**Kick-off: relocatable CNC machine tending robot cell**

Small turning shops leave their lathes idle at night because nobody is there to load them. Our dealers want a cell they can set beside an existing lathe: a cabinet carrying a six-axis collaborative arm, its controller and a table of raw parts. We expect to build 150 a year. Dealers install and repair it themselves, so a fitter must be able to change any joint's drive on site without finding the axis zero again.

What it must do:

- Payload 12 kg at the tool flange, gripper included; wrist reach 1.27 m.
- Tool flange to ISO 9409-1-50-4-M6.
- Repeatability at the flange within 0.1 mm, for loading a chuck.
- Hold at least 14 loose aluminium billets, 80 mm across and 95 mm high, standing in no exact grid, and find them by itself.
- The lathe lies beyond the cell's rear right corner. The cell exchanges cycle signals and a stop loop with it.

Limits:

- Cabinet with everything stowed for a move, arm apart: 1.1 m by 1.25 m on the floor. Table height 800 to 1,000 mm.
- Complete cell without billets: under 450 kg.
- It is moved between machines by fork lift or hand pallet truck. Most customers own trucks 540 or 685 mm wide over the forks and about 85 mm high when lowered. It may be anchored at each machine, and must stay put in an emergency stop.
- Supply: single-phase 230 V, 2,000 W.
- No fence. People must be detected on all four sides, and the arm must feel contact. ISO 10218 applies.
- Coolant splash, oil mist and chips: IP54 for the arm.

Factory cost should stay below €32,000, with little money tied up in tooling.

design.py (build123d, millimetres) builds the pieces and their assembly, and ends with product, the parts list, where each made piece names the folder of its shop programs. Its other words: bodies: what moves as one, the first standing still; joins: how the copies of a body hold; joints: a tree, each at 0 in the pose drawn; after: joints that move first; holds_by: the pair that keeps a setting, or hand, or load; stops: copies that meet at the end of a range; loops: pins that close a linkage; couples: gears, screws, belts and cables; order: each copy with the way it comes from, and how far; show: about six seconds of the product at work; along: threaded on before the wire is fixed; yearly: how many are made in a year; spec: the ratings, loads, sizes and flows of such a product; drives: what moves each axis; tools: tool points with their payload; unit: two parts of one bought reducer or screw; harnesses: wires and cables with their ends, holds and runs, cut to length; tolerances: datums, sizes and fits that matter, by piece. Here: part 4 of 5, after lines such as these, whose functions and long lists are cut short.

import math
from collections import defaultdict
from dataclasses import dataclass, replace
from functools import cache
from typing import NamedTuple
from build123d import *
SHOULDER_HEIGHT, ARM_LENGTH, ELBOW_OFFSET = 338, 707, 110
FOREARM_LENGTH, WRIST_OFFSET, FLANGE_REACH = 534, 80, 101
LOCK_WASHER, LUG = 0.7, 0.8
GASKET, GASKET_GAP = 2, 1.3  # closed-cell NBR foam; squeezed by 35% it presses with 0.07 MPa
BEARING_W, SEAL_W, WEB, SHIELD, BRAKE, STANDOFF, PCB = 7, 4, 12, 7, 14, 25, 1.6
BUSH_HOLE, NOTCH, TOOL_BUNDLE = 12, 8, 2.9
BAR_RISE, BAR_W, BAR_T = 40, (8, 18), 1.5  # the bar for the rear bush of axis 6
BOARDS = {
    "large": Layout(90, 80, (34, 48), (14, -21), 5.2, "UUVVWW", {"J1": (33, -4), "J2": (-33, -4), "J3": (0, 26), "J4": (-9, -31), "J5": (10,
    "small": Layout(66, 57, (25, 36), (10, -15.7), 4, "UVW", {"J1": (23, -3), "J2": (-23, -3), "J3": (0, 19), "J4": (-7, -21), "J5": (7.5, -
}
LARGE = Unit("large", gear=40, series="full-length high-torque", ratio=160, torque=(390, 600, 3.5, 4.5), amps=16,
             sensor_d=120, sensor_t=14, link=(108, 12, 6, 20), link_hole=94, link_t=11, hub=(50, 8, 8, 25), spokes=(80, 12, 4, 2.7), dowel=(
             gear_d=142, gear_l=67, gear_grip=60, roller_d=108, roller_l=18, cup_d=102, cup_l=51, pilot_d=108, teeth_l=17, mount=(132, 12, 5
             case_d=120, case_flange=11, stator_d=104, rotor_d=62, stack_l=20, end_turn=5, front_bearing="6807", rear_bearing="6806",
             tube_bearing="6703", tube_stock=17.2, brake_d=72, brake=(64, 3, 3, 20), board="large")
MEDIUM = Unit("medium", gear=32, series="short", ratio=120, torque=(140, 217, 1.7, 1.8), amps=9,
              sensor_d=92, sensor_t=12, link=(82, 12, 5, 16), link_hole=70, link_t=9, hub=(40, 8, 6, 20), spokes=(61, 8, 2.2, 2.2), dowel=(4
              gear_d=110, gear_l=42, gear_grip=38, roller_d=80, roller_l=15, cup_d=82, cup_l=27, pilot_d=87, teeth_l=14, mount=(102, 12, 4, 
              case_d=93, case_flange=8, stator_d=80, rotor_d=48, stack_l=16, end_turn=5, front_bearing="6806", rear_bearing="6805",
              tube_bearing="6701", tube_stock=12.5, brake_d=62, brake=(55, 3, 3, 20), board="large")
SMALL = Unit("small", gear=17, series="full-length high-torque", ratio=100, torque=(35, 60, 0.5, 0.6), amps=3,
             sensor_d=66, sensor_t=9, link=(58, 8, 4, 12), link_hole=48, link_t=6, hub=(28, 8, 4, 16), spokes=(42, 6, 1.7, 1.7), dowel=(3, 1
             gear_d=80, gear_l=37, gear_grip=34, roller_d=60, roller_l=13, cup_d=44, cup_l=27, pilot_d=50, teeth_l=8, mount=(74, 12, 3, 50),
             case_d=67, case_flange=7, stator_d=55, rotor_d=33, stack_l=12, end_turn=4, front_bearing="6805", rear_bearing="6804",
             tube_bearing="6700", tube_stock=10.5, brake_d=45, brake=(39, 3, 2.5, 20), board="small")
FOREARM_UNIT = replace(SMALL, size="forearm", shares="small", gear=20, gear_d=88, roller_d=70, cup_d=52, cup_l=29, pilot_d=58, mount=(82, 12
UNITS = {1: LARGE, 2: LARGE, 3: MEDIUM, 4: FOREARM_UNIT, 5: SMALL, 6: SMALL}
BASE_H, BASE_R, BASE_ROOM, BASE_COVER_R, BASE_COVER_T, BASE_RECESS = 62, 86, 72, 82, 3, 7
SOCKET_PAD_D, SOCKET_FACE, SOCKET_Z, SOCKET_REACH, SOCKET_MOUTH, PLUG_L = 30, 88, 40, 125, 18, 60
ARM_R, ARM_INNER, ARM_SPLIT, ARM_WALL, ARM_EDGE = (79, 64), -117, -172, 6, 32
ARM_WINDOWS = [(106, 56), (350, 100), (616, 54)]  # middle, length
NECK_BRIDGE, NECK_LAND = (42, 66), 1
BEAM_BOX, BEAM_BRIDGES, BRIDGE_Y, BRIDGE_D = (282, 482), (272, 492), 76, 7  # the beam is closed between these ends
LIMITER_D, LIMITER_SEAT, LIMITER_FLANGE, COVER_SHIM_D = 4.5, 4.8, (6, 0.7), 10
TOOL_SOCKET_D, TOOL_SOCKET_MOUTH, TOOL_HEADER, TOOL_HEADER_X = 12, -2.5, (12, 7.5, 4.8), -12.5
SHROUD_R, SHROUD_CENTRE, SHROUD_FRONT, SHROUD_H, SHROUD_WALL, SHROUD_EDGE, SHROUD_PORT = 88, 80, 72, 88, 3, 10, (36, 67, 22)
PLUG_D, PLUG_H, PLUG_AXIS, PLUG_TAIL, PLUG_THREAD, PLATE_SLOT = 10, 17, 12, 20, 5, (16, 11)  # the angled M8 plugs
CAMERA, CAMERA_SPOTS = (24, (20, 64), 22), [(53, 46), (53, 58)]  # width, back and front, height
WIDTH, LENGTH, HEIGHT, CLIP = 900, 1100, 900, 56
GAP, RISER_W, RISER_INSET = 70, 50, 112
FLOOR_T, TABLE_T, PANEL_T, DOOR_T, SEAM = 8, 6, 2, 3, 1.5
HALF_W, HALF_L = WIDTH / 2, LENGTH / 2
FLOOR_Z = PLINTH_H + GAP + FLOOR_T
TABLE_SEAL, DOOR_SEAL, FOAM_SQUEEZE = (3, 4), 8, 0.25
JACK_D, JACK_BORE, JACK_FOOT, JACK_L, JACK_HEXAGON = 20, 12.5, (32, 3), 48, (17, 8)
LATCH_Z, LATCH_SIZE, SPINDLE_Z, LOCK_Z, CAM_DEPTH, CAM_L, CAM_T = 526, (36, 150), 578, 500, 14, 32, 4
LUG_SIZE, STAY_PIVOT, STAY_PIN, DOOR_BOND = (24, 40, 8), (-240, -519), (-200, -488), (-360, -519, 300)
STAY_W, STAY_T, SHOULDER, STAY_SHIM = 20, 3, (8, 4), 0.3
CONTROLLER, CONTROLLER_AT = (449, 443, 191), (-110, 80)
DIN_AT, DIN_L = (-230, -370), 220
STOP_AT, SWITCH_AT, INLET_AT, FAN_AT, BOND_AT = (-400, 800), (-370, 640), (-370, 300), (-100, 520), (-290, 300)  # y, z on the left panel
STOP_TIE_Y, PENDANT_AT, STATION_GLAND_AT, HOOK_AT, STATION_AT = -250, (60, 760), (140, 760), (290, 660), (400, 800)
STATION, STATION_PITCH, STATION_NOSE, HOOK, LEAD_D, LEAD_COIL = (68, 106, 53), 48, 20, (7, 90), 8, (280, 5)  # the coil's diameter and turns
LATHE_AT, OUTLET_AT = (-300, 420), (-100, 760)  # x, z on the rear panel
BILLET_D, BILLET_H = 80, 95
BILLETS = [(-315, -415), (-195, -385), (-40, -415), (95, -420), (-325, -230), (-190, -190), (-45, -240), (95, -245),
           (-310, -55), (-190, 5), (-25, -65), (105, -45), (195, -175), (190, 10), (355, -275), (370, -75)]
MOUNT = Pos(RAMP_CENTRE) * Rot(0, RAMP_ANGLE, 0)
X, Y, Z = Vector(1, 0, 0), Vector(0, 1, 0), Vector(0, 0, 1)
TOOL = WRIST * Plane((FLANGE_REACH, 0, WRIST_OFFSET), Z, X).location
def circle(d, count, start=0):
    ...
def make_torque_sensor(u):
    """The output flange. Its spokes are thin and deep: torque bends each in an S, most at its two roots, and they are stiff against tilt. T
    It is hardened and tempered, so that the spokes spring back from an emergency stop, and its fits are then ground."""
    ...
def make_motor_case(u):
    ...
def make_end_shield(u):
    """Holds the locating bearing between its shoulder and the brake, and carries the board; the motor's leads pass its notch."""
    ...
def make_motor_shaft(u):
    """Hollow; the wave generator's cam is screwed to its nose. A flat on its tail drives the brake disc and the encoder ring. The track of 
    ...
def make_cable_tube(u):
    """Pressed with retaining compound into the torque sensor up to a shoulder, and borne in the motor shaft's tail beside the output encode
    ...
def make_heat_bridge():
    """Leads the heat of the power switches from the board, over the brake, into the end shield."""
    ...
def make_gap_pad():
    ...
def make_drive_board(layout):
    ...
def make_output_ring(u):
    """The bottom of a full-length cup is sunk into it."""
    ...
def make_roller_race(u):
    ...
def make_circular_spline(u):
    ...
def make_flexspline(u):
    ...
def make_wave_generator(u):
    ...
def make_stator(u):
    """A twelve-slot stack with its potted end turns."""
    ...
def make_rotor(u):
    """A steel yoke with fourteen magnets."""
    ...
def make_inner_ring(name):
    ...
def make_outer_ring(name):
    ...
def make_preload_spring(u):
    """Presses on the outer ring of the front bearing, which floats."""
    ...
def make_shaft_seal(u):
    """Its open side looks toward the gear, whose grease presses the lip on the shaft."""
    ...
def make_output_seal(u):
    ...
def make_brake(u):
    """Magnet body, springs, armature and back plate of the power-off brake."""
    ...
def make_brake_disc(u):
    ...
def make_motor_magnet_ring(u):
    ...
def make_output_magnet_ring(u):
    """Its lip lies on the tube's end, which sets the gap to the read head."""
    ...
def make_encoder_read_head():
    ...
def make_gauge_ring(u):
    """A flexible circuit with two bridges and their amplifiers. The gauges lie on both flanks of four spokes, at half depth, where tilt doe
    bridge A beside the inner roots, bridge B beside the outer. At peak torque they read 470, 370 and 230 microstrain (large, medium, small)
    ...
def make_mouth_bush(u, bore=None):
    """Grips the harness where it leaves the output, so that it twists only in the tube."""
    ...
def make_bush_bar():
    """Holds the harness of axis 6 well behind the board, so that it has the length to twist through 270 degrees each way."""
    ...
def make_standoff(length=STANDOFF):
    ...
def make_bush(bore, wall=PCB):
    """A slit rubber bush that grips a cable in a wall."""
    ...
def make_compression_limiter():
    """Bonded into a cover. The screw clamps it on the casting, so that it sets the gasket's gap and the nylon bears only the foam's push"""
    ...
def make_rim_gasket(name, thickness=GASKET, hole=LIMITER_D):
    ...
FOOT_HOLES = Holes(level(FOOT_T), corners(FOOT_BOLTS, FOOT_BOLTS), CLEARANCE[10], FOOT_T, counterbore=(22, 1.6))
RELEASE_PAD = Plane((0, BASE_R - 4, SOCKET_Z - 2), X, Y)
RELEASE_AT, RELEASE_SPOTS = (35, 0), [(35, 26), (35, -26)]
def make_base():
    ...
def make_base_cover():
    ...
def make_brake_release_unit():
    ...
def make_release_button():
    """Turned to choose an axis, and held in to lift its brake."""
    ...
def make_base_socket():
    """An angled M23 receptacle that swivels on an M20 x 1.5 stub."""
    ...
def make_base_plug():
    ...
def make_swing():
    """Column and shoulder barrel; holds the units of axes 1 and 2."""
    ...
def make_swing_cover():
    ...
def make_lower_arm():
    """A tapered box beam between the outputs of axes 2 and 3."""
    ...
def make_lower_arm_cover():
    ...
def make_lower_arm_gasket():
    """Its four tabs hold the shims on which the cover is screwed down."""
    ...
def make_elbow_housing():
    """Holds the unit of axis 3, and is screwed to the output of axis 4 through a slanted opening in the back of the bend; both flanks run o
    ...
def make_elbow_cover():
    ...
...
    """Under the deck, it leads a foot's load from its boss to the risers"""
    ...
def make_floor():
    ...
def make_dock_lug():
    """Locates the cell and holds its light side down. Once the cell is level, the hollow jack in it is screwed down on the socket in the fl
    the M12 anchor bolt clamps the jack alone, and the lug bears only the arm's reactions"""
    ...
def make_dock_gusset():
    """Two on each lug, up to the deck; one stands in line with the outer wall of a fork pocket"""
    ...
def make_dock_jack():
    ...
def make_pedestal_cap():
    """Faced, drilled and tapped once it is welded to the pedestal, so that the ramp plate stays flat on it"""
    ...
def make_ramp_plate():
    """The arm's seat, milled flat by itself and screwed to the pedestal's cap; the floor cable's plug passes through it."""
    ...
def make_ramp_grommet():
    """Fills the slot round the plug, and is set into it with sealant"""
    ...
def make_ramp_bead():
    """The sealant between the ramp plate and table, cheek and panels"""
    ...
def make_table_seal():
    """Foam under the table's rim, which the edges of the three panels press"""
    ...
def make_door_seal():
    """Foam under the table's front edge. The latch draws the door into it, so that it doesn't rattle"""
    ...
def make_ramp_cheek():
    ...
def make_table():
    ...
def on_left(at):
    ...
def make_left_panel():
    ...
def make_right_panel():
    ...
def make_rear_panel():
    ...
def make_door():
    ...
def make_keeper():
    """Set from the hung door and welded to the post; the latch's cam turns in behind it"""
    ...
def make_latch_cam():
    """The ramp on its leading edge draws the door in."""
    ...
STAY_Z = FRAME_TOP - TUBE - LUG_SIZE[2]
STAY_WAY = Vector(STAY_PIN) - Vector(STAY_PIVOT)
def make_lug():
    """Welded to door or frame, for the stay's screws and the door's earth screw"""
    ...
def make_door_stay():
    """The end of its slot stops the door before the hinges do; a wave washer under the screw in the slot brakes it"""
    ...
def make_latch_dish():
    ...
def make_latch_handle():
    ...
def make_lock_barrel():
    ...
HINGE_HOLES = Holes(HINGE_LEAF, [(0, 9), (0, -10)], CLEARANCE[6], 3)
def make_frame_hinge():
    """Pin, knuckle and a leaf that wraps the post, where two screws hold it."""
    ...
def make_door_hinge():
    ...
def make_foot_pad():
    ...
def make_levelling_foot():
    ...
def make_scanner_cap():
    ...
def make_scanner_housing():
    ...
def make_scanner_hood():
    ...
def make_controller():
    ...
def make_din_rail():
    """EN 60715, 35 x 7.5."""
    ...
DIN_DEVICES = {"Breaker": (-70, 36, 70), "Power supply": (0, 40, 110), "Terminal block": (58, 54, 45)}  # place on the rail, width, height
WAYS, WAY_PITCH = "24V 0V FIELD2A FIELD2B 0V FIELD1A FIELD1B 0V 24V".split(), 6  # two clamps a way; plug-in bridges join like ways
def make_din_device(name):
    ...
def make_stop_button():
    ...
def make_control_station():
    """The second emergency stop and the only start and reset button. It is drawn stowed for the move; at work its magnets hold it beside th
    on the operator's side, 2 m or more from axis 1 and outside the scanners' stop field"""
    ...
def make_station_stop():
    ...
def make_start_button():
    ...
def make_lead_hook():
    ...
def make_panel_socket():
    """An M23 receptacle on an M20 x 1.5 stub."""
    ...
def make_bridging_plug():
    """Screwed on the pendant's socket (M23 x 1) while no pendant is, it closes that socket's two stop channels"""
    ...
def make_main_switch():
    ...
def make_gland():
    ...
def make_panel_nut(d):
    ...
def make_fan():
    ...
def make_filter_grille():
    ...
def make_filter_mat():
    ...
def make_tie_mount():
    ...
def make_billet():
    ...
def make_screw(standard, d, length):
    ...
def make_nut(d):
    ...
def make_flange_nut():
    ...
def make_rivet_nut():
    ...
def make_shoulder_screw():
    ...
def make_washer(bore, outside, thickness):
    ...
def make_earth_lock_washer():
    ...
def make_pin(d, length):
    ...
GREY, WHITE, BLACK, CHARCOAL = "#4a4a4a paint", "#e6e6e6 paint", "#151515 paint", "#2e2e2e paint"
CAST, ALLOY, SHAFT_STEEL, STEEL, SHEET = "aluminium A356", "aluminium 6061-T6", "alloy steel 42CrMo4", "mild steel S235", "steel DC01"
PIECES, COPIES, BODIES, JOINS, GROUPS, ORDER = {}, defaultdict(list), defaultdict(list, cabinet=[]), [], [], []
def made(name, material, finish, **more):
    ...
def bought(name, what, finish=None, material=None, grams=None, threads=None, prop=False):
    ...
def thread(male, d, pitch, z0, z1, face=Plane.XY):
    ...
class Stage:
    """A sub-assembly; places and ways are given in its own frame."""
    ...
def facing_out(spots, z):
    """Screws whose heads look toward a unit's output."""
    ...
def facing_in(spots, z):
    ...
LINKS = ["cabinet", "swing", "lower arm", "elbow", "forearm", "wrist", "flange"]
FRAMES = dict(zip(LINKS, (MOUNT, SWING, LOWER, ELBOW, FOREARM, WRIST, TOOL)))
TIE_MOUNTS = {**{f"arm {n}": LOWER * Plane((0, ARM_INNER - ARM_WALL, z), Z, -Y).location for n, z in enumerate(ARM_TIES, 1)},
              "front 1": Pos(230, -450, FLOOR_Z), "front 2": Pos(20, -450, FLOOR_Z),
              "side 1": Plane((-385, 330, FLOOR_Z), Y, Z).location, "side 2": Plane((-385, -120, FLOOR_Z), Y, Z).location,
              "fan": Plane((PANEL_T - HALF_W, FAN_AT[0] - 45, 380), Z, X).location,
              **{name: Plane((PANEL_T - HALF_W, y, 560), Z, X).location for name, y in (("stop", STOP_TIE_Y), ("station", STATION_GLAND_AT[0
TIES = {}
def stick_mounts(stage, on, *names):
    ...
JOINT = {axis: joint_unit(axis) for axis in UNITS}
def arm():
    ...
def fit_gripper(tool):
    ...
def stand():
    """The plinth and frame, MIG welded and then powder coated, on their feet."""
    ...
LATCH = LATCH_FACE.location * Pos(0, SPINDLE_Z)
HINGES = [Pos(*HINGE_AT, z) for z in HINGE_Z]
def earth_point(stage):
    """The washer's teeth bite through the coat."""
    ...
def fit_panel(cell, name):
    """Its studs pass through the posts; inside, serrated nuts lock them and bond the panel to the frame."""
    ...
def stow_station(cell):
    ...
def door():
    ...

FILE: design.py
def fit_electrics(cell):
    scanner = "safety laser scanner, 275 degrees, 24 V 4 W, with recessed M12 push-pull socket"
    for place in SCANNER_PLACES:
        corner = cell.on(place)
        corner.step([corner.copy(bought("Scanner hood", scanner, "#1c1c1c plastic", "PC", 170, SCANNER_HOLES.threads())),
                     corner.copy(bought("Scanner housing", scanner, "#c9d22e paint", "aluminium", 300)),
                     corner.copy(bought("Scanner cap", scanner, "#d8d8d8 paint", "aluminium", 200))], [Z * -1.5, Y * -140])
        corner.screw(5, 16, SCANNER_HOLES.places(FLOOR_T))
    cell.put(bought("Controller", "robot controller with safety and machine I/O, safety-rated axis limits and braking chopper, 230 V 2000 W, 48 V (limited to 32 A) and 24 V out", "#b9bcc0 paint", "steel", 25000), -X, 700, at=[Pos(*CONTROLLER_AT, FLOOR_Z)])
    cell.screw(6, 10, CONTROLLER_HOLES.places(3), travel=200)
    rail = cell.put(bought("DIN rail", f"mounting rail EN 60715 35 x 7.5 x {DIN_L}", "zinc steel", "steel"), Z, at=[Pos(*DIN_AT, FLOOR_Z)])
    cell.screw(5, 8, DIN_HOLES.places(1))
    for name, what, grams in (("Breaker", "circuit breaker, two poles, 230 V C10", 230), ("Power supply", "rail power supply 230 V to 24 V 60 W", 330), ("Terminal block", "rail terminal block, 9 ways with plug-in bridges, 24 V", 70)):
        cell.put(bought(name, what, "#c4c4c4 plastic", "PA6", grams), Z, at=[Pos(DIN_AT[0] + DIN_DEVICES[name][0], DIN_AT[1], FLOOR_Z)], join=("snap", rail))
    for place in EARTH_HOLES.places():
        earth_point(cell.on(place))
    stick_mounts(cell, "Floor-1", "front 1", "front 2", "side 1", "side 2")


def build_cell():
    cell = Stage("cell", steps=ORDER)
    cell.take(stand())
    fit_electrics(cell)
    cell.take(door(), -Y, 120)
    cell.screw(6, 16, [hinge * place for hinge in HINGES for place in HINGE_HOLES.places()], travel=100, then=Y * 300 + Z * 600)
    cell.put(made("Door stay", STEEL, "zinc steel"), [Z * -30, Y * 300, X * -700], at=[Plane((*STAY_PIVOT, STAY_Z - STAY_T), STAY_WAY, Z).location], body="stay")
    # The wave washer spans what stay and shim leave of the shoulder, and presses them on the lug; it is drawn flat
    for name, what, z in (("Stay shim", f"shim ring DIN 988 8 x 14 x {STAY_SHIM}", STAY_T + STAY_SHIM), ("Stay spring", "DIN137 M8", SHOULDER[1])):
        cell.put(bought(name, what, "steel", "spring steel"), -Z, at=[Pos(*STAY_PIN, STAY_Z - z)])
    pin = bought("Shoulder screw", "shoulder screw DIN 923 M6 x 4", "zinc steel", "steel", threads=[thread(True, 6, 1, 0, -9)])
    for spot, body in ((STAY_PIVOT, "door"), (STAY_PIN, "cabinet")):
        cell.put(pin, -Z, at=facing_out([spot], STAY_Z), body=body)
    cam = cell.on(LATCH, "latch")
    cam.put(made("Latch cam", STEEL, "zinc steel"), [Z * -6, (X + Z) * -60, Z * -120, Y * 400])
    cam.put(bought("Cam washer", "large washer ISO 7093 M5", "zinc steel", "steel"), [Z * -160, Y * 400], at=facing_out([(0, 0)], -CAM_DEPTH - CAM_T))
    cam.screw(5, 10, facing_out([(0, 0)], -CAM_DEPTH - CAM_T - 1.2), travel=150, then=Y * 400)
    fit_panel(cell, "Right panel")
    fit_panel(cell, "Rear panel")
    fit_panel(cell, "Left panel")
    stow_station(cell)
    ramp = cell.on(MOUNT)
    ramp.put(bought("Pin 8x20", "ISO2338 8x20"), Z, at=RAMP_HOLES[1].places(-12), join=("press", "Ramp plate-1"))
    ramp.take(arm(), Z, 100)
    for place, (x, _) in zip(FOOT_HOLES.places(), FOOT_HOLES.spots):
        ramp.put(bought("Washer M10", "ISO7089 M10", "blackened steel"), [Z * 40, X * 3 * x], at=[place])
        ramp.screw(10, 35, [place * Pos(0, 0, 2)], then=X * 3 * x)
    ramp.put(bought("Base plug", "M23 hybrid plug, 8 poles, 60 V 28 A", "black plastic", "zinc", 120, [thread(False, 23, 1, SOCKET_MOUTH, SOCKET_MOUTH - 10)]),
             [Z * -70, X * -500], at=[Pos(-SOCKET_REACH, 0)])
    top = Stage("table")
    table = top.put(made("Table", STEEL, CHARCOAL))
    for name, size in (("Table seal", TABLE_SEAL), ("Door seal", (DOOR_SEAL, DOOR_SEAL))):
        top.put(bought(name, f"self-adhesive NBR foam strip {size[0]} x {size[1]}", "black rubber", "foam"), -Z, join=("glue", table))
    cell.take(top, [Z * 12, X * -WIDTH])
    cell.screw(6, 20, TABLE_HOLES.places(), "ISO10642")
    cell.put(bought("Ramp bead", "bead of oil-proof silicone sealant", "black rubber", "silicone"), join=("glue", "Ramp plate-1"))
    ORDER[-1]["in_place"] = "poured"
    fit_gripper(cell.on(TOOL, "flange"))
    cell.put(bought("Billet", f"sawn billet {BILLET_D} x {BILLET_H}", "aluminium", "aluminium", prop=True), Z, at=facing_in(BILLETS, HEIGHT), join=("rests", "Table-1"))


build_cell()


# ---------------------------------------------------------------- wiring
# 230 V, 10 A: gland, main switch, breaker; it feeds the controller and the 24 V supply. The earth screws are in the welded frame.
# 48 V, 10 A lasting and 32 A for 2 s, limited by the controller: by the floor cable and the arm's bus to six drive boards, each with its motor's fused bridge
#   (J3: 16, 9 or 3 A a phase). The wrist's thinner bus has a 6.3 A fuse (J8 of board 3). The controller's chopper stays on the bus when its contactor opens.
# 24 V, 4 A, never switched: on the same bus, for the boards' logic and the brakes (J4), and on a stub for the brake release unit; fused at 2 A for the wrist interface (J6),
#   and there at 1.5 A for gripper and camera.
# GND returns both rails. Up to the elbow, four 13 A Mini-Fit contacts a pole carry 3.5 A each lasting and 9 A at the peak;
#   in the wrist three 5 A Micro-Fit contacts carry 2.3 A each lasting, and 3.4 A with both rails at their limits.
# 3.3 V: made from the 24 V on each drive board for its two processors, its two read heads (soldered on) and its torque sensor (J5), whose screen ends on pin 5.
# 24 V, 2.5 A: from the rail supply by the terminal block to the two scanners and the fan.
# The stop button, the control station, the scanners, the pendant and the lathe reach the controller's safety inputs. It brakes the arm with its motors (stop category 1),
#   then drops the 48 V and the STO line, which cuts the gate drivers, the brakes' high-side switches and the gripper's drive.
# With only the 24 V on, the button in the base lifts the brake of one axis for as long as it is held, if both processors of that board agree.
# Each stretch that twists lies loose between two bushes, set with its axis in the middle of its range; it is threaded, pinned and tested with the unit on the bench.
# The interface board ends the arm's CAN line. The hand has a line of its own from there, with a TVS array at its socket, and its own STO through an optical relay.
#   That socket has six ways, the last empty, so that its lead and the board's five-way feed can't be swapped.
HARNESSES = []
BUS_PINS = {"large": "+48V +48V +48V +48V +24V CANH GND GND GND GND STO CANL".split(), "small": "+48V +48V . +24V CANH GND GND GND STO CANL".split()}  # a dot: no contact
FLOOR_PINS, INTERFACE_PINS = "+48V +48V +24V CANH GND GND STO CANL".split(), "+24V GND CANH CANL STO".split()
TOOL_PINS, TORQUE_PINS = "TOOL24V TOOL_CANH GND TOOL_CANL TOOL_STO".split(), "+3V3 GND TORQUE_A TORQUE_B".split()
COLOURS = {"+48V": "red", "+24V": "orange", "+3V3": "red", "GND": "black", "STO": "violet", "CANH": "yellow", "CANL": "green", "U": "brown", "V": "black", "W": "grey",
           "L": "brown", "N": "blue", "PE": "green-yellow", "24V": "red", "0V": "blue", "TOOL24V": "orange", "TORQUE_B": "grey"}
SENSOR_CORES = "brown white blue black grey".split()  # M8 and M12 leads to IEC 60947-5-2: 24 V on pin 1, 0 V on pin 3
BUS_WIRE, MINI_FIT_AMPS, TWIST_SLACK = {"large": "AWG20", "small": "AWG22"}, 13, {1: 19, 4: 7, 5: 7, 6: 22}
CAN_PAIR, TORQUE_CABLE = ("2x0.08 twisted-pair PTFE torsion cable", 1.3), ("4x0.05 screened PTFE torsion cable", 1.5)
LATHE_PINS = "IO24V IO0V CHUCK_OPEN CHUCK_CLOSE DOOR_OPEN DOOR_CLOSE CYCLE_START CYCLE_END CLAMPED AT_REST GUARD1 GUARD2 STOP_IN1 STOP_IN2 STOP_OUT1A STOP_OUT1B STOP_OUT2A STOP_OUT2B".split()
PENDANT_PINS = "HAND24V HAND0V TX+ TX- RX+ RX- TEST1 TEST2 HAND_STOP1 HAND_STOP2 ENABLE1 ENABLE2".split()


def colour(net):
    return COLOURS.get(net.rstrip("12").removeprefix("TOOL_"), "white")


def matched(a_pins, b_pins):
    """For each pin of b: its net, the next free pin of that net on a, and its own number."""
    free, links = list(a_pins), []
    for pin, net in enumerate(b_pins, 1):
        free[source := free.index(net)] = None
        links += [(net, source + 1, pin)] * (net != ".")
    return links


def shared(pins, rails):
    """The amps in each contact of the supplies and of their common return."""
    return {net: amps / pins.count(net) for net, amps in {**rails, "GND": sum(rails.values())}.items()}


class Harness:
    def __init__(self, name, after):
        self.sheet = {"name": name, "after": after, "ends": {}, "holds": {}, "runs": [], "wires": [], "cables": []}
        HARNESSES.append(self.sheet)

    def plug(self, board, ref, **more):
        self.sheet["ends"][name := f"{board} {ref}"] = {"board": board, "ref": ref, "keyed": f"label {ref}", **more}
        return name

    def end(self, name, on, by, stage, at, out, row, **more):
        self.sheet["ends"][name] = {**({"on": on} if on else {}), "by": by, "at": stage.point(*at), "along" if by == "strip" else "out": stage.way(out), "row": stage.way(row), **more}
        return name

    def hold(self, stage, at, along, **by):
        self.sheet["holds"][name := f"h{len(self.sheet['holds']) + 1}"] = {**by, "at": stage.point(*at), "along": stage.way(along)}
        return name

    def tie(self, mount, d=4, **more):
        return self.hold(Stage(mount, TIE_MOUNTS[mount]), (0, 0, 6 + d / 2), X, tie=TIES[mount], **more)

    def run(self, *via, **more):
        self.sheet["runs"].append({"via": list(via), **more})

    def wire(self, net, a, b, size, amps, fused=None):
        self.sheet["wires"].append([f"{fused}>{net}" if fused else net, a, b, f"{size} {colour(net)}", round(amps, 2)])

    def wires(self, a, a_pins, b, b_pins, size, amps=0.1):
        for net, source, pin in matched(a_pins, b_pins):
            self.wire(net, f"{a}.{source}", f"{b}.{pin}", size, amps)

    def cores(self, kind, d, a, b, links, amps, colours=None):
        self.sheet["cables"].append({"kind": kind, "d": d, "from": a, "to": b, "cores": [
            [net, str(source), str(pin), colours[source - 1] if colours else colour(net), amps.get(net, 0.1) if isinstance(amps, dict) else amps] for net, source, pin in links]})

    def cable(self, kind, d, a, b, nets, amps, colours=None):
        self.cores(kind, d, a, b, matched(nets, nets), amps, colours)

    def bus(self, a, a_pins, b, b_pins, size, rails, fused=None):
        """PTFE singles and the twisted pair. rails: the lasting amps of each supply; fused: the name that the first has behind its fuse on a."""
        links, loads = matched(a_pins, b_pins), shared(b_pins, rails)
        self.cores(*CAN_PAIR, a, b, [link for link in links if "CAN" in link[0]], 0.1)
        for net, source, pin in (link for link in links if "CAN" not in link[0]):
            self.wire(net, f"{a}.{source}", f"{b}.{pin}", f"{size if net in loads else 'AWG28'} PTFE", loads.get(net, 0.1), net == b_pins[0] and fused)

    def socket(self, axis, ref, **more):
        """A socket of a drive board; the large board's bus has high-current contacts."""
        heavy = UNITS[axis].board == "large" and ref in ("J1", "J2")
        return self.plug(JOINT[axis].board, ref, **more, **({"amps": MINI_FIT_AMPS} if heavy else {}))

    def through(self, axis):
        """The stretch that twists in a unit's tube, with the torque sensor's cable; gives the breakout at the output, and the bus plug or, on axis 6, the rear breakout."""
        unit, u = JOINT[axis], UNITS[axis]
        mouth, bush, r = self.hold(unit.output, (0, 0, 0), Z, by=unit.mouth), self.hold(unit, (0, 0, unit.bush_z), Z, by=unit.bush), u.spokes[0] / 4
        gauges = self.end(f"gauges {axis}", unit.gauges, "JST SH 4", unit.output, (2 * r, -3, -5), -Y, X)
        self.run(gauges, round(math.pi * r) + 17, unit.output.point(r, -7 - r, -8), unit.output.point(0, -8, -10), mouth)
        self.run(mouth, round(unit.bush_z) + TWIST_SLACK.get(axis, 8), bush)
        plugs = {ref: self.socket(axis, ref, fitted_in_place=True) for ref in (("J5",) if axis == 6 else ("J5", "J1"))}
        for ref, plug in plugs.items():
            (x, y), rise = u.layout.sockets[ref], 12 if axis == 6 else 19 if ref == "J5" else 31 if u.board == "large" else 22
            self.run(bush, round(math.hypot(x, y)) + rise + (ref == "J5") * 3 + (axis == 6) * (BAR_RISE - 4), unit.point(x / 2, y / 2, unit.bush_z + rise), plug)
        self.cable(*TORQUE_CABLE, gauges, plugs["J5"], TORQUE_PINS, 0.02)
        return mouth, plugs.get("J1", bush)


def wire_unit(axis):
    unit, u, leads = JOINT[axis], UNITS[axis], Harness(f"Unit {axis} leads", f"@drive board {axis}")
    top, notch = u.board_z + PCB, u.layout.d / 2 - 3
    motor = leads.end("motor", unit.stator, "lead", unit, (0, u.lead_r - 1, u.motor_end), Z, X, pitch=1.8 if u.amps > 5 else 1.3)
    brake = leads.end("brake", unit.brake, "lead", unit, (0, -u.brake_d / 2, u.shield + 8), -Y, X, pitch=1)
    for end, ref, side, rise, nets, size, amps in ((motor, "J3", 1, 24 if u.amps > 5 else 17, u.layout.motor, "AWG18" if u.amps > 5 else "AWG22", u.amps / u.layout.motor.count("U")), (brake, "J4", -1, 16, ("COIL", "BRAKE"), "AWG26", 0.25)):
        (x, y), plug = u.layout.sockets[ref], leads.plug(unit.board, ref, fitted_in_place=True)
        leads.run(end, 57 if end == brake else 82 if u.amps > 5 else 70, unit.point(0, side * notch, top), unit.point(x / 2, (y + side * notch) / 2, top + rise), plug)
        leads.wires(end, nets, plug, nets, f"{size} PTFE", amps)

def wire_arm():
    base, swing, lower, elbow, forearm, wrist, tool = (Stage(link, FRAMES[link]) for link in LINKS)
    bench = lambda axis: f"@drive board {axis}"

    def trunk(harness, size, a, b, amps, fused=None):
        harness.bus(a, BUS_PINS[size], b, BUS_PINS[size], BUS_WIRE[size], {"+48V": amps, "+24V": 4 if size == "large" else 3}, fused)

    def pair(harness, other, stage, at, out, **more):
        return harness.end("pair", None, "Mini-Fit 2x6", stage, at, out, X, mates=f"{other}.pair", amps=MINI_FIT_AMPS, **more)

    def release(harness, by, x, y, out):
        return harness.end("release", "Brake release unit-1", by, base, (RELEASE_AT[0] + x, y, BASE_RECESS + 9), out, Z.cross(out), keyed=f"label {harness.sheet['name']}")

    bus, meeting = Harness("Socket lead", "Base socket-1"), (-22, 8, BASE_RECESS + 8)
    a, b = bus.end("socket", "Base socket-1", "lead", base, (12 - SOCKET_FACE, 0, SOCKET_Z), X, Y, pitch=1.4), pair(bus, "Base harness", base, meeting, -Y, fitted_in_place=True)
    fork, stub = bus.hold(base, (-52, -16, 32), X - Y * 2), release(bus, "JST PH 4", -15, -11, -X)
    bus.run(a, 34, fork, 66, base.point(-34, -36, 20), b)
    bus.run(fork, 110, base.point(-30, -50, 28), base.point(-2, -44, 22), base.point(2, -16, 16), stub)
    trunk(bus, "large", a, b, 10)
    bus.bus(a, BUS_PINS["large"], stub, INTERFACE_PINS[:4], "AWG24", {"+24V": 0.05})

    bus = Harness("Base harness", bench(1))
    (mouth, b), a = bus.through(1), pair(bus, "Socket lead", base, meeting, Y, after="Base socket-1")
    bus.run(a, 100, base.point(-18, 42, 20), base.point(-4, 34, 32), base.point(-2, 8, 38), mouth)
    trunk(bus, "large", a, b, 10)

    lead, nets = Harness("Release lead", "Release button-1"), ("COMMON", "AXIS_A", "AXIS_B", "AXIS_C", "HELD")
    a, b = lead.end("button", "Release button-1", "lead", base, RELEASE_PAD.offset(-14).origin, -Y, X, pitch=1.2), release(lead, "JST PH 5", 15, 0, X)
    lead.run(a, 135, base.point(18, 44, 36), base.point(46, 30, 32), base.point(62, 8, 22), b)
    lead.wires(a, nets, b, nets, "AWG26 PTFE", 0.01)

    # Plugged into board 1 on the bench, it goes in and comes out with unit 1; only its other plug, right behind the swing's cover, is worked in the arm.
    bus = Harness("Swing harness", bench(1))
    bus.run(a := bus.socket(1, "J2"), 149, *[swing.point(*at) for at in ((30, 20, -62), (22, 60, -62), (8, 90, -54), (4, 96, -42))], b := bus.socket(2, "J2", after="Lower arm-1"))
    trunk(bus, "large", a, b, 8)

    # The tails of units 2 and 3 meet in a plug pair under the middle window of the lower arm.
    meeting = (0, ARM_INNER - ARM_WALL - 12, ARM_WINDOWS[1][0])
    for name, other, axis, way, mounts, lengths, bend in (("Shoulder harness", "Lower arm harness", 2, -Z, (1, 2), (135, 208, 25), (0, -140, 18)),
                                                          ("Lower arm harness", "Shoulder harness", 3, Z, (4, 3), (125, 230, 25), (0, -136, ARM_LENGTH - 18))):
        bus = Harness(name, bench(axis))
        (mouth, a), ties = bus.through(axis), [bus.tie(f"arm {n}", 6, after="@forearm group") for n in mounts]
        b = pair(bus, other, lower, meeting, way, body="lower arm", after="@forearm group")
        bus.run(mouth, lengths[0], lower.point(*bend), ties[0])
        bus.run(ties[0], lengths[1], ties[1], cover="braid")
        bus.run(ties[1], lengths[2], b)
        trunk(bus, "large", a, b, 6)

    bus, hung = Harness("Elbow harness", bench(4)), "@wrist group"
    (mouth, b), (x, z) = bus.through(4), NECK_BRIDGE
    tie = bus.hold(elbow, (x - BRIDGE_D / 2 - 2.1, 12, z), Y, tie="Elbow housing-1", after=hung)
    bus.run(a := bus.socket(3, "J8", after=hung), 112, elbow.point(6, 66, 44), elbow.point(22, 48, 47), tie, 94, elbow.point(40, -14, 84), elbow.point(58, -4, 106), mouth)
    trunk(bus, "small", a, b, 4, fused="WRIST48V")

    bus, hung = Harness("Tubular harness", bench(5)), "Flange adapter-1"
    (mouth, b), y = bus.through(5), BRIDGE_Y + BRIDGE_D / 2 + 2.3
    ties = [bus.hold(forearm, (x, y, 0), X, tie="Tubular-1", after=hung) for x in BEAM_BRIDGES]
    bus.run(a := bus.socket(4, "J2", after=hung), 88, forearm.point(240, 40, 0), forearm.point(246, 70, 0), ties[0])
    bus.run(ties[0], 222, ties[1], cover="braid")
    bus.run(ties[1], 66, forearm.point(FOREARM_LENGTH - 8, y - 6, 0), mouth)
    trunk(bus, "small", a, b, 3)

    bus = Harness("Wrist harness", "Wrist housing-1")  # laid through the empty casting
    bus.run(a := bus.socket(5, "J2", after=hung), 190, *[wrist.point(*at) for at in ((-25, -93, 12), (-24, -80, 28), (-22, -58, 30), (-18, -36, 33), (-20, -20, 41), (-44, -4, 42), (-68, 0, 46))],
            b := bus.socket(6, "J2", after=hung))
    trunk(bus, "small", a, b, 2)

    # A turn of slack behind the flange, and a loop under the cap, let both be lifted off and unplugged.
    bus = Harness("Flange harness", JOINT[6].bush)
    (mouth, bush), a = bus.through(6), bus.plug("Interface board-1", "J2")
    b = bus.end("socket", "Tool socket-1", "JST PH 5", tool, (TOOL_HEADER_X, 0, -6 - PCB - TOOL_HEADER[2] / 2), Y, X, fitted_in_place=True)
    bus.run(mouth, 85, *[tool.point(*at) for at in ((0, -6, -12), (6, -15, -11), (16, -6, -10), (14, 10, -10), (0, 17, -10), (-11, 11, -10))], b)
    bus.run(bush, 115, *[wrist.point(*at) for at in ((-96, -7, 87), (-84, -16, 98), (-64, -12, 106), (-66, 0, 100))], a)
    bus.bus(a, TOOL_PINS, b, TOOL_PINS, "AWG26", {"TOOL24V": 1.2})

    lead = Harness("Interface lead", "Light ring-1")
    lead.run(a := lead.socket(6, "J6"), 118, *[wrist.point(*at) for at in ((-62, 10, 70), (-68, 28, 76), (-78, 30, 62), (-84, 12, 54))], b := lead.plug("Interface board-1", "J1"))
    lead.bus(a, INTERFACE_PINS, b, INTERFACE_PINS, "AWG24", {"+24V": 1.3}, fused="KEYS24V")

    # The shroud is open below, so the hand's leads are moulded ones with sealed plugs.
    def angled(lead, name, on, plug, face):
        return lead.end(name, on, "M8 5", tool.on(TOOL * face.location), (PLUG_TAIL, 0, PLUG_AXIS), X, Y, drawn=f"Angled plug {plug}", keyed=f"label {lead.sheet['name']}")

    lead, cord = Harness("Gripper lead", "Angled plug female-1"), ("5x0.14 twisted-pair PUR cable", 4)
    a, b = angled(lead, "flange", "Tool socket-1", "male-1", TOOL_MOUTH), angled(lead, "gripper", "Gripper body-1", "female-1", GRIPPER_SOCKET)
    lead.run(a, 132, *[tool.point(*at) for at in ((40, 0, 14), (58, -14, 28), (61, -46, 38), (48, -61, 40))], b)
    lead.cable(*cord, a, b, TOOL_PINS, shared(TOOL_PINS, {"TOOL24V": 1.2}), SENSOR_CORES)

    lead, (x, z, _) = Harness("Camera lead", "Camera-1"), SHROUD_PORT
    a, b = angled(lead, "gripper", "Gripper body-1", "male-2", CAMERA_FEED), lead.end("camera", "Camera-1", "mould", tool, (x, CAMERA[1][0], z), -Y, X)
    lead.run(a, 82, tool.point(x, -19, 50), b)
    lead.cable(*cord, a, b, TOOL_PINS[:4], 0.2, SENSOR_CORES)


def wire_cabinet():
    cell, closed, front = Stage("cell"), "@left panel", CONTROLLER_AT[1] - CONTROLLER[1] / 2

    def terminal(harness, device, y, pitch=6):
        x, _, height = DIN_DEVICES[device]
        return harness.end(f"{device} {y}", f"{device}-1", "ferrule", cell, (DIN_AT[0] + x, DIN_AT[1] + y, FLOOR_Z + height), Z, X, pitch=pitch)

    def clamps(harness, first, count, side):
        """Neighbouring ways in the front (-1) or rear row of the terminal block, and their nets."""
        x, _, height = DIN_DEVICES["Terminal block"]
        at = DIN_AT[0] + x + (first + (count - len(WAYS)) / 2) * WAY_PITCH, DIN_AT[1] + 30 * side, FLOOR_Z + height
        return harness.end("block", "Terminal block-1", "ferrule", cell, at, Z, X, pitch=WAY_PITCH), WAYS[first:first + count]

    def socket(harness, by, x, rear=False, **more):
        return harness.end("controller", "Controller-1", by, cell, (x, front + rear * CONTROLLER[1], FLOOR_Z + 140), Y if rear else -Y, X, keyed="coding pins", **more)

    def earth(harness, name):
        return harness.end(f"{name} earth", f"Earth screw-{list(EARTH_SPOTS).index(name) + 1}", "ring M6", cell, (*EARTH_SPOTS[name], FLOOR_Z + LOCK_WASHER), -Y, Z)

    mains, (y, z) = Harness("Mains inlet", closed), INLET_AT
    cord, strip = mains.end("cord", None, "open", cell, (-HALF_W - 50, y, z), X, Y), mains.end("strip", None, "strip", cell, (30 - HALF_W, y, z), X, Y)
    line, load = (mains.end(name, "Main switch-1", "ferrule", cell, (45 - HALF_W, SWITCH_AT[0], SWITCH_AT[1] + dz), X, Y, pitch=8) for name, dz in (("line", -5), ("load", 5)))
    mains.run(cord, 43, mains.hold(cell, (-HALF_W - 7, y, z), X, by="Gland-1"), 37, strip, 385, (-375, y, 380), (-370, y, 600), line)
    mains.run(strip, 230, (-380, y + 10, 250), ring := earth(mains, "inlet"))
    mains.run(load, 455, (-330, y - 10, 600), breaker := terminal(mains, "Breaker", -35, 18))
    mains.cable("3x1.5 mains cord", 8, cord, strip, ("L", "N", "PE"), 5)
    mains.wires(strip, ("L", "N"), line, ("L", "N"), "1.5 mm2", 5)
    mains.wires(strip, ("L", "N", "PE"), ring, ("PE",), "1.5 mm2")
    mains.wires(load, ("L1", "N1"), breaker, ("L1", "N1"), "1.5 mm2", 5)
    stud = mains.end("panel", "Earth stud-1", "ring M6", cell, (PANEL_T + LOCK_WASHER - HALF_W, *BOND_AT), -Z, X)
    mains.run(stud, 170, (-430, -310, 220), ring := earth(mains, "panel"))
    mains.wires(ring, ("PE",), stud, ("PE",), "1.5 mm2")

    bond = Harness("Door earth", closed)
    a, b = bond.end("door", f"Earth screw-{len(EARTH_SPOTS) + 1}", "ring M6", cell, Vector(DOOR_BOND) + Z * LOCK_WASHER, Y, Z), earth(bond, "door")
    bond.run(a, 230, (-350, -440, 300), (-355, -440, 250), (-370, -490, 210), b)
    bond.wires(a, ("PE",), b, ("PE",), "2.5 mm2")

    mains, nets = Harness("Mains distribution", closed), ("L2", "N2", "PE")
    breaker, fork = terminal(mains, "Breaker", 35, 18), mains.hold(cell, (-290, -320, 320), X)
    loads, rings = (socket(mains, "C13", -240), terminal(mains, "Power supply", 35, 8)), (earth(mains, "controller"), earth(mains, "supply"))
    mains.run(breaker, 85, (-310, -330, 300), fork, 150, loads[0])
    mains.run(rings[0], 185, (-345, -330, 260), fork, 90, (-245, -330, 325), loads[1])
    mains.run(rings[1], 200, (-280, -315, 215), (-320, -310, 285), fork)
    for end, ring, amps in zip(loads, rings, (4.5, 0.5)):
        mains.wires(breaker, nets, end, nets[:2], "1.5 mm2", amps)
        mains.wires(end, nets, ring, nets[2:], "1.5 mm2")

    feed = Harness("24 V feed", closed)
    b, nets = clamps(feed, 0, 2, -1)
    feed.run(a := terminal(feed, "Power supply", -35), 140, (-205, -403, 320), b)
    feed.wires(a, nets, b, nets, "0.75 mm2", 2.5)

    fan = Harness("Fan lead", closed)
    a, (b, nets) = fan.end("fan", "Fan-1", "lead", cell, (15 - HALF_W, FAN_AT[0] - 45, FAN_AT[1] - 60), -Z, Y, pitch=2), clamps(fan, 7, 2, -1)
    fan.run(a, 80, fan.tie("fan", 3), 680, (-400, -200, 230), (-250, -250, 200), (-120, -300, 210), (-125, -390, 280), b, cover="sleeve")
    fan.wires(a, nets, b, nets, "AWG24", 0.15)

    for n, ties, lengths, first, over in ((1, "front", (270, 215, 300), 5, (-120, -350, 300)), (2, "side", (260, 455, 400), 0, (-215, -305, 300))):
        lead, corner = Harness(f"Scanner {n} lead", closed), Stage("corner", SCANNER_PLACES[n - 1])
        a, (b, nets) = lead.end("scanner", f"Scanner hood-{n}", "M12 4", corner, (0, 0, GAP - 2), Z, X), clamps(lead, first, 4, 1)
        lead.run(a, lengths[0], lead.tie(f"{ties} 1", 5), lengths[1], lead.tie(f"{ties} 2", 5), lengths[2], over, b)
        lead.cores("4x0.25 cable", 5, a, b, matched(("24V", f"FIELD{n}A", "0V", f"FIELD{n}B"), nets), 0.2, SENSOR_CORES)

    lead = Harness("Safety field lead", closed)
    a, nets = clamps(lead, 2, 5, -1)
    lead.run(a, 330, (-170, -340, 330), b := socket(lead, "pluggable 3.81 5", -150))
    lead.cable("5x0.25 cable", 5.5, a, b, nets, 0.1)

    lead, (y, z) = Harness("Stop lead", closed), STOP_AT
    a = lead.end("button", "Stop button-1", "ferrule", cell, (45 - HALF_W, y, z), X, Y, pitch=4)
    lead.run(a, 350, (-365, y + 30, 770), (-420, STOP_TIE_Y - 10, 640), lead.tie("stop", 5), 350, (-380, STOP_TIE_Y - 10, 380), b := socket(lead, "pluggable 3.81 4", -290))
    lead.cable("4x0.25 cable", 5, a, b, ("STOP1A", "STOP1B", "STOP2A", "STOP2B"), 0.1)

    # The station's 5 m lead, drawn as it is bound to its peg with hook-and-loop tape for the move.
    lead, (y, z), (coil, turns) = Harness("Station lead", "Lead hook-1"), STATION_GLAND_AT, LEAD_COIL
    a = lead.end("controller", "Controller-1", "pluggable 3.81 6", cell, (CONTROLLER_AT[0] - CONTROLLER[0] / 2 + 40, y, FLOOR_Z + CONTROLLER[2]), Z, Y, fitted_in_place=True)
    b = lead.end("station", "Control station-1", "mould", cell.on(on_left(STATION_AT).location), (0, -STATION[1] / 2 - STATION_NOSE, STATION[2] / 2), -Y, X)
    gland, top = lead.hold(cell, (-HALF_W - 7, y, z), X, by="Gland-2"), HOOK_AT[1] + (HOOK[0] + LEAD_D) / 2 + 0.2
    across = [10 - HALF_W - HOOK[1] + k * (LEAD_D + 3) for k in range(turns + 1)]
    straps = [lead.hold(cell, (x, HOOK_AT[0], top), Y, by="tape", on="Lead hook-1") for x in across]
    lead.run(a, 275, (-330, y, 480), (-410, y, 490), lead.tie("station", LEAD_D), 285, (-375, y, 700), gland, 240, (across[0], y + 40, z - 50), straps[0])
    for first, second, x in zip(straps, straps[1:], across):
        lead.run(first, round(math.pi * coil), *[(x + 5, HOOK_AT[0] + aside, top - coil / 2 + up) for up, aside in circle(coil, 6)[1:]], second)
    lead.run(straps[-1], 145, b)
    lead.cable("6x0.5 PUR cable", LEAD_D, a, b, ("STOP3A", "STOP3B", "STOP4A", "STOP4B", "START_A", "START_B"), 0.1)

    lead, (x, z) = Harness("Lathe lead", "@rear panel"), LATHE_AT
    lead.run(a := lead.end("socket", "Lathe socket-1", "mould", cell, (x, HALF_L - 12, z), -Y, X), 240, b := socket(lead, "D-sub 25", x, rear=True, fitted_in_place=True))
    lead.cable("18x0.25 screened cable", 9.2, a, b, LATHE_PINS, 0.1)

    lead, (y, z) = Harness("Pendant lead", closed), PENDANT_AT
    a = lead.end("socket", "Pendant socket-1", "mould", cell, (12 - HALF_W, y, z), X, Y)
    b = lead.end("controller", "Controller-1", "M12 12", cell, (CONTROLLER_AT[0] - CONTROLLER[0] / 2 + 40, y, FLOOR_Z + CONTROLLER[2]), Z, Y)
    lead.run(a, 270, (-375, y, 700), lead.tie("pendant", 7), 275, (-410, y, 490), (-330, y, 480), b)
    lead.cable("12x0.14 screened twisted-pair cable", 7, a, b, PENDANT_PINS, 0.1)

    lead = Harness("Floor cable", "Base plug-1")
    a = lead.end("controller", "Controller-1", "M23", cell, (-250, front + CONTROLLER[1], FLOOR_Z + 120), Y, X)
    b = lead.end("arm", "Base socket-1", "M23", cell.on(MOUNT), (-SOCKET_REACH, 0, SOCKET_MOUTH - PLUG_L), -Z, Y, drawn="Base plug-1")
    lead.run(a, 800, (-200, 465, 380), (-30, 440, 540), (95, 420, 680), b)
    lead.cable("8x1.5 screened hybrid cable, CAN as a twisted pair in its own screen", 12, a, b, FLOOR_PINS, shared(FLOOR_PINS, {"+48V": 10, "+24V": 4}))


for axis in UNITS:
    wire_unit(axis)
wire_arm()
wire_cabinet()


def placed(name, piece):
    return [place * piece for place in COPIES[name]]


if __name__ == "__main__":
    assembly = Compound(children=[
        *placed("Motor shaft large", make_motor_shaft(LARGE)),  # Motor shaft large
        *placed("Motor case large", make_motor_case(LARGE)),  # Motor case large
        *placed("End shield large", make_end_shield(LARGE)),  # End shield large
        *placed("Torque sensor large", make_torque_sensor(LARGE)),  # Torque sensor large
        *placed("Cable tube large", make_cable_tube(LARGE)),  # Cable tube large
        *placed("Drive board large", make_drive_board(BOARDS["large"])),  # Drive board large
        *placed("Motor shaft medium", make_motor_shaft(MEDIUM)),  # Motor shaft medium
        *placed("Motor case medium", make_motor_case(MEDIUM)),  # Motor case medium
        *placed("End shield medium", make_end_shield(MEDIUM)),  # End shield medium
        *placed("Torque sensor medium", make_torque_sensor(MEDIUM)),  # Torque sensor medium
        *placed("Cable tube medium", make_cable_tube(MEDIUM)),  # Cable tube medium
        *placed("Motor shaft small", make_motor_shaft(SMALL)),  # Motor shaft small
        *placed("Motor case small", make_motor_case(SMALL)),  # Motor case small
        *placed("End shield small", make_end_shield(SMALL)),  # End shield small
        *placed("Torque sensor small", make_torque_sensor(SMALL)),  # Torque sensor small
        *placed("Cable tube small", make_cable_tube(SMALL)),  # Cable tube small
        *placed("Drive board small", make_drive_board(BOARDS["small"])),  # Drive board small
        *placed("Deck", make_deck()),  # Deck
        *placed("Side skirt", make_side_skirt()),  # Side skirt
        *placed("End skirt", make_end_skirt()),  # End skirt
        *placed("Fork wall", make_fork_wall()),  # Fork wall
        *placed("Foot boss", make_foot_boss()),  # Foot boss
        *placed("Long riser", make_tube("Long riser")),  # Long riser
        *placed("Cross riser", make_tube("Cross riser")),  # Cross riser
        *placed("Floor", make_floor()),  # Floor
        *placed("Pedestal", make_tube("Pedestal")),  # Pedestal
        *placed("Ramp plate", make_ramp_plate()),  # Ramp plate
        *placed("Brace", make_tube("Brace")),  # Brace
        *placed("Hinge post", make_tube("Hinge post")),  # Hinge post
        *placed("Crush sleeve", make_crush_sleeve()),  # Crush sleeve
        *placed("Post", make_tube("Post")),  # Post
        *placed("Short post", make_tube("Short post")),  # Short post
        *placed("Left rail", make_tube("Left rail")),  # Left rail
        *placed("Right rail", make_tube("Right rail")),  # Right rail
        *placed("Rear rail", make_tube("Rear rail")),  # Rear rail
        *placed("Cross rail", make_tube("Cross rail")),  # Cross rail
        *placed("Ramp cheek", make_ramp_cheek()),  # Ramp cheek
        *placed("Keeper", make_keeper()),  # Keeper
        *placed("Lug", make_lug()),  # Lug
        *placed("Door", make_door()),  # Door
        *placed("Door stay", make_door_stay()),  # Door stay
        *placed("Latch cam", make_latch_cam()),  # Latch cam
        *placed("Right panel", make_right_panel()),  # Right panel
        *placed("Rear panel", make_rear_panel()),  # Rear panel
        *placed("Left panel", make_left_panel()),  # Left panel
        *placed("Swing", make_swing()),  # Swing
        *placed("Base", make_base()),  # Base
        *placed("Lower arm", make_lower_arm()),  # Lower arm
        *placed("Elbow housing", make_elbow_housing()),  # Elbow housing
        *placed("Tubular", make_tubular()),  # Tubular
        *placed("Wrist housing", make_wrist_housing()),  # Wrist housing
        *placed("Flange adapter", make_flange_adapter()),  # Flange adapter
        *placed("Tool flange", make_tool_flange()),  # Tool flange
        *placed("Base cover", make_base_cover()),  # Base cover
        *placed("Swing gasket", make_rim_gasket("Swing")),  # Swing gasket
        *placed("Swing cover", make_swing_cover()),  # Swing cover
        *placed("Lower arm gasket", make_lower_arm_gasket()),  # Lower arm gasket
        *placed("Lower arm cover", make_lower_arm_cover()),  # Lower arm cover
        *placed("Elbow gasket", make_rim_gasket("Elbow")),  # Elbow gasket
        *placed("Elbow cover", make_elbow_cover()),  # Elbow cover
        *placed("Upper arm cover", make_upper_arm_cover()),  # Upper arm cover
        *placed("Axis 4 cover", make_axis_4_cover()),  # Axis 4 cover
        *placed("Tubular gasket", make_tubular_gasket()),  # Tubular gasket
        *placed("Tubular cover", make_tubular_cover()),  # Tubular cover
        *placed("Wrist gasket", make_rim_gasket("Wrist")),  # Wrist gasket
        *placed("Wrist cover", make_wrist_cover()),  # Wrist cover
        *placed("Light ring", make_light_ring()),  # Light ring
        *placed("Interface cap", make_interface_cap()),  # Interface cap
        *placed("Interface board", make_interface_board()),  # Interface board
        *placed("Button", make_button()),  # Button
        *placed("Table", make_table()),  # Table
        *placed("Gripper plate", make_gripper_plate()),  # Gripper plate
        *placed("Gripper shroud", make_gripper_shroud()),  # Gripper shroud
        *placed("Finger", make_finger()),  # Finger
        *placed("Shroud tray", make_shroud_tray()),  # Shroud tray
        *placed("Heat bridge", make_heat_bridge()),  # Heat bridge
        *placed("Dock lug", make_dock_lug()),  # Dock lug
        *placed("Pedestal cap", make_pedestal_cap()),  # Pedestal cap
        *placed("Ramp grommet", make_ramp_grommet()),  # Ramp grommet
        *placed("Motor case forearm", make_motor_case(FOREARM_UNIT)),  # Motor case forearm
        *placed("Key membrane", make_key_membrane()),  # Key membrane
        *placed("Dock gusset", make_dock_gusset()),  # Dock gusset
        *placed("Foot rib", make_foot_rib()),  # Foot rib
        *placed("Bush bar", make_bush_bar()),  # Bush bar
        *placed("Flexspline large", make_flexspline(LARGE)),  # Flexspline large
        *placed("Wave generator large", make_wave_generator(LARGE)),  # Wave generator large
        *placed("Circular spline large", make_circular_spline(LARGE)),  # Circular spline large
        *placed("Crossed roller race large", make_roller_race(LARGE)),  # Crossed roller race large
        *placed("Output ring large", make_output_ring(LARGE)),  # Output ring large
        *placed("Bearing 6807 inner ring", make_inner_ring("6807")),  # Bearing 6807 inner ring
        *placed("Bearing 6807 outer ring", make_outer_ring("6807")),  # Bearing 6807 outer ring
        *placed("Shaft seal large", make_shaft_seal(LARGE)),  # Shaft seal large
        *placed("Rotor large", make_rotor(LARGE)),  # Rotor large
        *placed("Stator large", make_stator(LARGE)),  # Stator large
        *placed("Bearing 6806 inner ring", make_inner_ring("6806")),  # Bearing 6806 inner ring
        *placed("Bearing 6806 outer ring", make_outer_ring("6806")),  # Bearing 6806 outer ring
        *placed("Brake large", make_brake(LARGE)),  # Brake large
        *placed("Brake disc large", make_brake_disc(LARGE)),  # Brake disc large
        *placed("Motor magnet ring large", make_motor_magnet_ring(LARGE)),  # Motor magnet ring large
        *placed("Gauge ring large", make_gauge_ring(LARGE)),  # Gauge ring large
        *placed("Output magnet ring large", make_output_magnet_ring(LARGE)),  # Output magnet ring large
        *placed("Standoff", make_standoff()),  # Standoff
        *placed("Output read head", make_encoder_read_head()),  # Output read head
        *placed("Motor read head", make_encoder_read_head()),  # Motor read head
        *placed("Cable bush large", make_bush(BOARDS["large"].bundle)),  # Cable bush large
        *placed("Flexspline medium", make_flexspline(MEDIUM)),  # Flexspline medium
        *placed("Wave generator medium", make_wave_generator(MEDIUM)),  # Wave generator medium
        *placed("Circular spline medium", make_circular_spline(MEDIUM)),  # Circular spline medium
        *placed("Crossed roller race medium", make_roller_race(MEDIUM)),  # Crossed roller race medium
        *placed("Output ring medium", make_output_ring(MEDIUM)),  # Output ring medium
        *placed("Shaft seal medium", make_shaft_seal(MEDIUM)),  # Shaft seal medium
        *placed("Rotor medium", make_rotor(MEDIUM)),  # Rotor medium
        *placed("Stator medium", make_stator(MEDIUM)),  # Stator medium
        *placed("Bearing 6805 inner ring", make_inner_ring("6805")),  # Bearing 6805 inner ring
        *placed("Bearing 6805 outer ring", make_outer_ring("6805")),  # Bearing 6805 outer ring
        *placed("Brake medium", make_brake(MEDIUM)),  # Brake medium
        *placed("Brake disc medium", make_brake_disc(MEDIUM)),  # Brake disc medium
        *placed("Motor magnet ring medium", make_motor_magnet_ring(MEDIUM)),  # Motor magnet ring medium
        *placed("Gauge ring medium", make_gauge_ring(MEDIUM)),  # Gauge ring medium
        *placed("Output magnet ring medium", make_output_magnet_ring(MEDIUM)),  # Output magnet ring medium
        *placed("Flexspline small", make_flexspline(SMALL)),  # Flexspline small
        *placed("Wave generator small", make_wave_generator(SMALL)),  # Wave generator small
        *placed("Circular spline small", make_circular_spline(SMALL)),  # Circular spline small
        *placed("Crossed roller race small", make_roller_race(SMALL)),  # Crossed roller race small
        *placed("Output ring small", make_output_ring(SMALL)),  # Output ring small
        *placed("Flexspline forearm", make_flexspline(FOREARM_UNIT)),  # Flexspline forearm
        *placed("Wave generator forearm", make_wave_generator(FOREARM_UNIT)),  # Wave generator forearm
        *placed("Circular spline forearm", make_circular_spline(FOREARM_UNIT)),  # Circular spline forearm
        *placed("Crossed roller race forearm", make_roller_race(FOREARM_UNIT)),  # Crossed roller race forearm
        *placed("Output ring forearm", make_output_ring(FOREARM_UNIT)),  # Output ring forearm
        *placed("Output seal forearm", make_output_seal(FOREARM_UNIT)),  # Output seal forearm
        *placed("Shaft seal small", make_shaft_seal(SMALL)),  # Shaft seal small
        *placed("Rotor small", make_rotor(SMALL)),  # Rotor small
        *placed("Stator small", make_stator(SMALL)),  # Stator small
        *placed("Bearing 6804 inner ring", make_inner_ring("6804")),  # Bearing 6804 inner ring
        *placed("Bearing 6804 outer ring", make_outer_ring("6804")),  # Bearing 6804 outer ring
        *placed("Brake small", make_brake(SMALL)),  # Brake small
        *placed("Brake disc small", make_brake_disc(SMALL)),  # Brake disc small
        *placed("Motor magnet ring small", make_motor_magnet_ring(SMALL)),  # Motor magnet ring small
        *placed("Gauge ring small", make_gauge_ring(SMALL)),  # Gauge ring small
        *placed("Output magnet ring small", make_output_magnet_ring(SMALL)),  # Output magnet ring small
        *placed("Cable bush small", make_bush(BOARDS["small"].bundle)),  # Cable bush small
        *placed("Flange bush", make_bush(TOOL_BUNDLE, BAR_T)),  # Flange bush
        *placed("Guide bush", make_bush(SMALL.mouth_d)),  # Guide bush
        *placed("Long standoff", make_standoff(BAR_RISE)),  # Long standoff
        *placed("Rivet nut", make_rivet_nut()),  # Rivet nut
        *placed("Levelling foot", make_levelling_foot()),  # Levelling foot
        *placed("Scanner hood", make_scanner_hood()),  # Scanner hood
        *placed("Scanner housing", make_scanner_housing()),  # Scanner housing
        *placed("Scanner cap", make_scanner_cap()),  # Scanner cap
        *placed("Controller", make_controller()),  # Controller
        *placed("DIN rail", make_din_rail()),  # DIN rail
        *placed("Breaker", make_din_device("Breaker")),  # Breaker
        *placed("Power supply", make_din_device("Power supply")),  # Power supply
        *placed("Terminal block", make_din_device("Terminal block")),  # Terminal block
        *placed("Earth lock washer", make_earth_lock_washer()),  # Earth lock washer
        *placed("Tie mount", make_tie_mount()),  # Tie mount
        *placed("Door hinge", make_door_hinge()),  # Door hinge
        *placed("Frame hinge", make_frame_hinge()),  # Frame hinge
        *placed("Latch dish", make_latch_dish()),  # Latch dish
        *placed("Latch handle", make_latch_handle()),  # Latch handle
        *placed("Lock barrel", make_lock_barrel()),  # Lock barrel
        *placed("Shoulder screw", make_shoulder_screw()),  # Shoulder screw
        *placed("Flange nut", make_flange_nut()),  # Flange nut
        *placed("Stop button", make_stop_button()),  # Stop button
        *placed("Panel nut M22", make_panel_nut(22)),  # Panel nut M22

        *placed("Main switch", make_main_switch()),  # Main switch
        *placed("Gland", make_gland()),  # Gland
        *placed("Panel nut M20", make_panel_nut(20)),  # Panel nut M20
        *placed("Fan", make_fan()),  # Fan
        *placed("Output seal large", make_output_seal(LARGE)),  # Output seal large
        *placed("Base socket", make_base_socket()),  # Base socket
        *placed("Output seal medium", make_output_seal(MEDIUM)),  # Output seal medium
        *placed("Output seal small", make_output_seal(SMALL)),  # Output seal small
        *placed("Tool socket", make_tool_socket()),  # Tool socket
        *placed("Brake release unit", make_brake_release_unit()),  # Brake release unit
        *placed("Screw plug", make_screw_plug()),  # Screw plug
        *placed("Key switch", make_key_switch()),  # Key switch
        *placed("Key plunger", make_key_plunger()),  # Key plunger
        *placed("Base plug", make_base_plug()),  # Base plug
        *placed("Gripper body", make_gripper_body()),  # Gripper body
        *placed("Gripper pinion", make_gripper_pinion()),  # Gripper pinion
        *placed("Base jaw", make_base_jaw()),  # Base jaw
        *placed("Billet", make_billet()),  # Billet
        *placed("Preload spring large", make_preload_spring(LARGE)),  # Preload spring large
        *placed("Mouth bush large", make_mouth_bush(LARGE)),  # Mouth bush large
        *placed("Preload spring medium", make_preload_spring(MEDIUM)),  # Preload spring medium
        *placed("Mouth bush medium", make_mouth_bush(MEDIUM)),  # Mouth bush medium
        *placed("Preload spring small", make_preload_spring(SMALL)),  # Preload spring small
        *placed("Mouth bush small", make_mouth_bush(SMALL)),  # Mouth bush small
        *placed("Flange mouth bush", make_mouth_bush(SMALL, TOOL_BUNDLE)),  # Flange mouth bush
        *placed("Bearing 6700 inner ring", make_inner_ring("6700")),  # Bearing 6700 inner ring
        *placed("Bearing 6700 outer ring", make_outer_ring("6700")),  # Bearing 6700 outer ring
        *placed("Bearing 6701 inner ring", make_inner_ring("6701")),  # Bearing 6701 inner ring
        *placed("Bearing 6701 outer ring", make_outer_ring("6701")),  # Bearing 6701 outer ring
        *placed("Bearing 6703 inner ring", make_inner_ring("6703")),  # Bearing 6703 inner ring
        *placed("Bearing 6703 outer ring", make_outer_ring("6703")),  # Bearing 6703 outer ring
        *placed("Gap pad", make_gap_pad()),  # Gap pad
        *placed("Release button", make_release_button()),  # Release button
        *placed("Camera", make_camera()),  # Camera
        *placed("Angled plug male", make_angled_plug(True)),  # Angled plug male
        *placed("Angled plug female", make_angled_plug(False)),  # Angled plug female
        *placed("Foot pad", make_foot_pad()),  # Foot pad
        *placed("Table seal", make_table_seal()),  # Table seal
        *placed("Door seal", make_door_seal()),  # Door seal
        *placed("Ramp bead", make_ramp_bead()),  # Ramp bead
        *placed("Start button", make_start_button()),  # Start button
        *placed("Control station", make_control_station()),  # Control station
        *placed("Station stop", make_station_stop()),  # Station stop
        *placed("Lead hook", make_lead_hook()),  # Lead hook
        *placed("Dock jack", make_dock_jack()),  # Dock jack
        *placed("Jack nut", make_nut(JACK_D)),  # Jack nut
        *placed("Socket nut", make_nut(TOOL_SOCKET_D)),  # Socket nut
        *placed("Compression limiter", make_compression_limiter()),  # Compression limiter
        *placed("Cover shim", make_washer(5.2, COVER_SHIM_D, GASKET_GAP)),  # Cover shim
        *placed("Filter grille", make_filter_grille()),  # Filter grille
        *placed("Filter mat", make_filter_mat()),  # Filter mat
        *placed("Pendant socket", make_panel_socket()),  # Pendant socket
        *placed("Bridging plug", make_bridging_plug()),  # Bridging plug
        *placed("Lathe socket", make_panel_socket()),  # Lathe socket
        *placed("Stay shim", make_washer(8.1, 14, STAY_SHIM)),  # Stay shim
        *placed("Stay spring", make_washer(8.4, 16, 0.5)),  # Stay spring
        *placed("Cam washer", make_washer(5.3, 15, 1.2)),  # Cam washer
        *placed("Nut M4", make_nut(4)),  # Nut M4
        *placed("Pin 3x12", make_pin(3, 12)),  # Pin 3x12
        *placed("Pin 4x16", make_pin(4, 16)),  # Pin 4x16
        *placed("Pin 5x20", make_pin(5, 20)),  # Pin 5x20
        *placed("Screw M4x25", make_screw("ISO4762", 4, 25)),  # Screw M4x25
        *placed("Screw M4x55", make_screw("ISO4762", 4, 55)),  # Screw M4x55
        *placed("Screw M3x50", make_screw("ISO4762", 3, 50)),  # Screw M3x50
        *placed("Screw M3x40", make_screw("ISO4762", 3, 40)),  # Screw M3x40
        *placed("Screw M2.5x12", make_screw("ISO4762", 2.5, 12)),  # Screw M2.5x12
        *placed("Countersunk screw M10x30", make_screw("ISO10642", 10, 30)),  # Countersunk screw M10x30
        *placed("Screw M4x12", make_screw("ISO4762", 4, 12)),  # Screw M4x12
        *placed("Screw M5x70", make_screw("ISO4762", 5, 70)),  # Screw M5x70
        *placed("Screw M3x12", make_screw("ISO4762", 3, 12)),  # Screw M3x12
        *placed("Screw M3x20", make_screw("ISO4762", 3, 20)),  # Screw M3x20
        *placed("Screw M8x25", make_screw("ISO4762", 8, 25)),  # Screw M8x25
        *placed("Screw M3x6", make_screw("ISO4762", 3, 6)),  # Screw M3x6
        *placed("Screw M6x20", make_screw("ISO4762", 6, 20)),  # Screw M6x20
        *placed("Screw M3x25", make_screw("ISO4762", 3, 25)),  # Screw M3x25
        *placed("Screw M2.5x20", make_screw("ISO4762", 2.5, 20)),  # Screw M2.5x20
        *placed("Screw M4x16", make_screw("ISO4762", 4, 16)),  # Screw M4x16
        *placed("Screw M5x16", make_screw("ISO4762", 5, 16)),  # Screw M5x16
        *placed("Screw M6x10", make_screw("ISO4762", 6, 10)),  # Screw M6x10
        *placed("Screw M5x8", make_screw("ISO4762", 5, 8)),  # Screw M5x8
        *placed("Earth screw", make_screw("ISO4762", 6, 10)),  # Earth screw
        *placed("Screw M6x16", make_screw("ISO4762", 6, 16)),  # Screw M6x16
        *placed("Screw M5x10", make_screw("ISO4762", 5, 10)),  # Screw M5x10
        *placed("Stud M6x50", make_pin(6, 50)),  # Stud M6x50
        *placed("Earth stud", make_pin(6, 14)),  # Earth stud
        *placed("Earth nut", make_nut(6)),  # Earth nut
        *placed("Pin 8x20", make_pin(8, 20)),  # Pin 8x20
        *placed("Screw M5x80", make_screw("ISO4762", 5, 80)),  # Screw M5x80
        *placed("Screw M4x45", make_screw("ISO4762", 4, 45)),  # Screw M4x45
        *placed("Screw M3x5", make_screw("ISO4762", 3, 5)),  # Screw M3x5
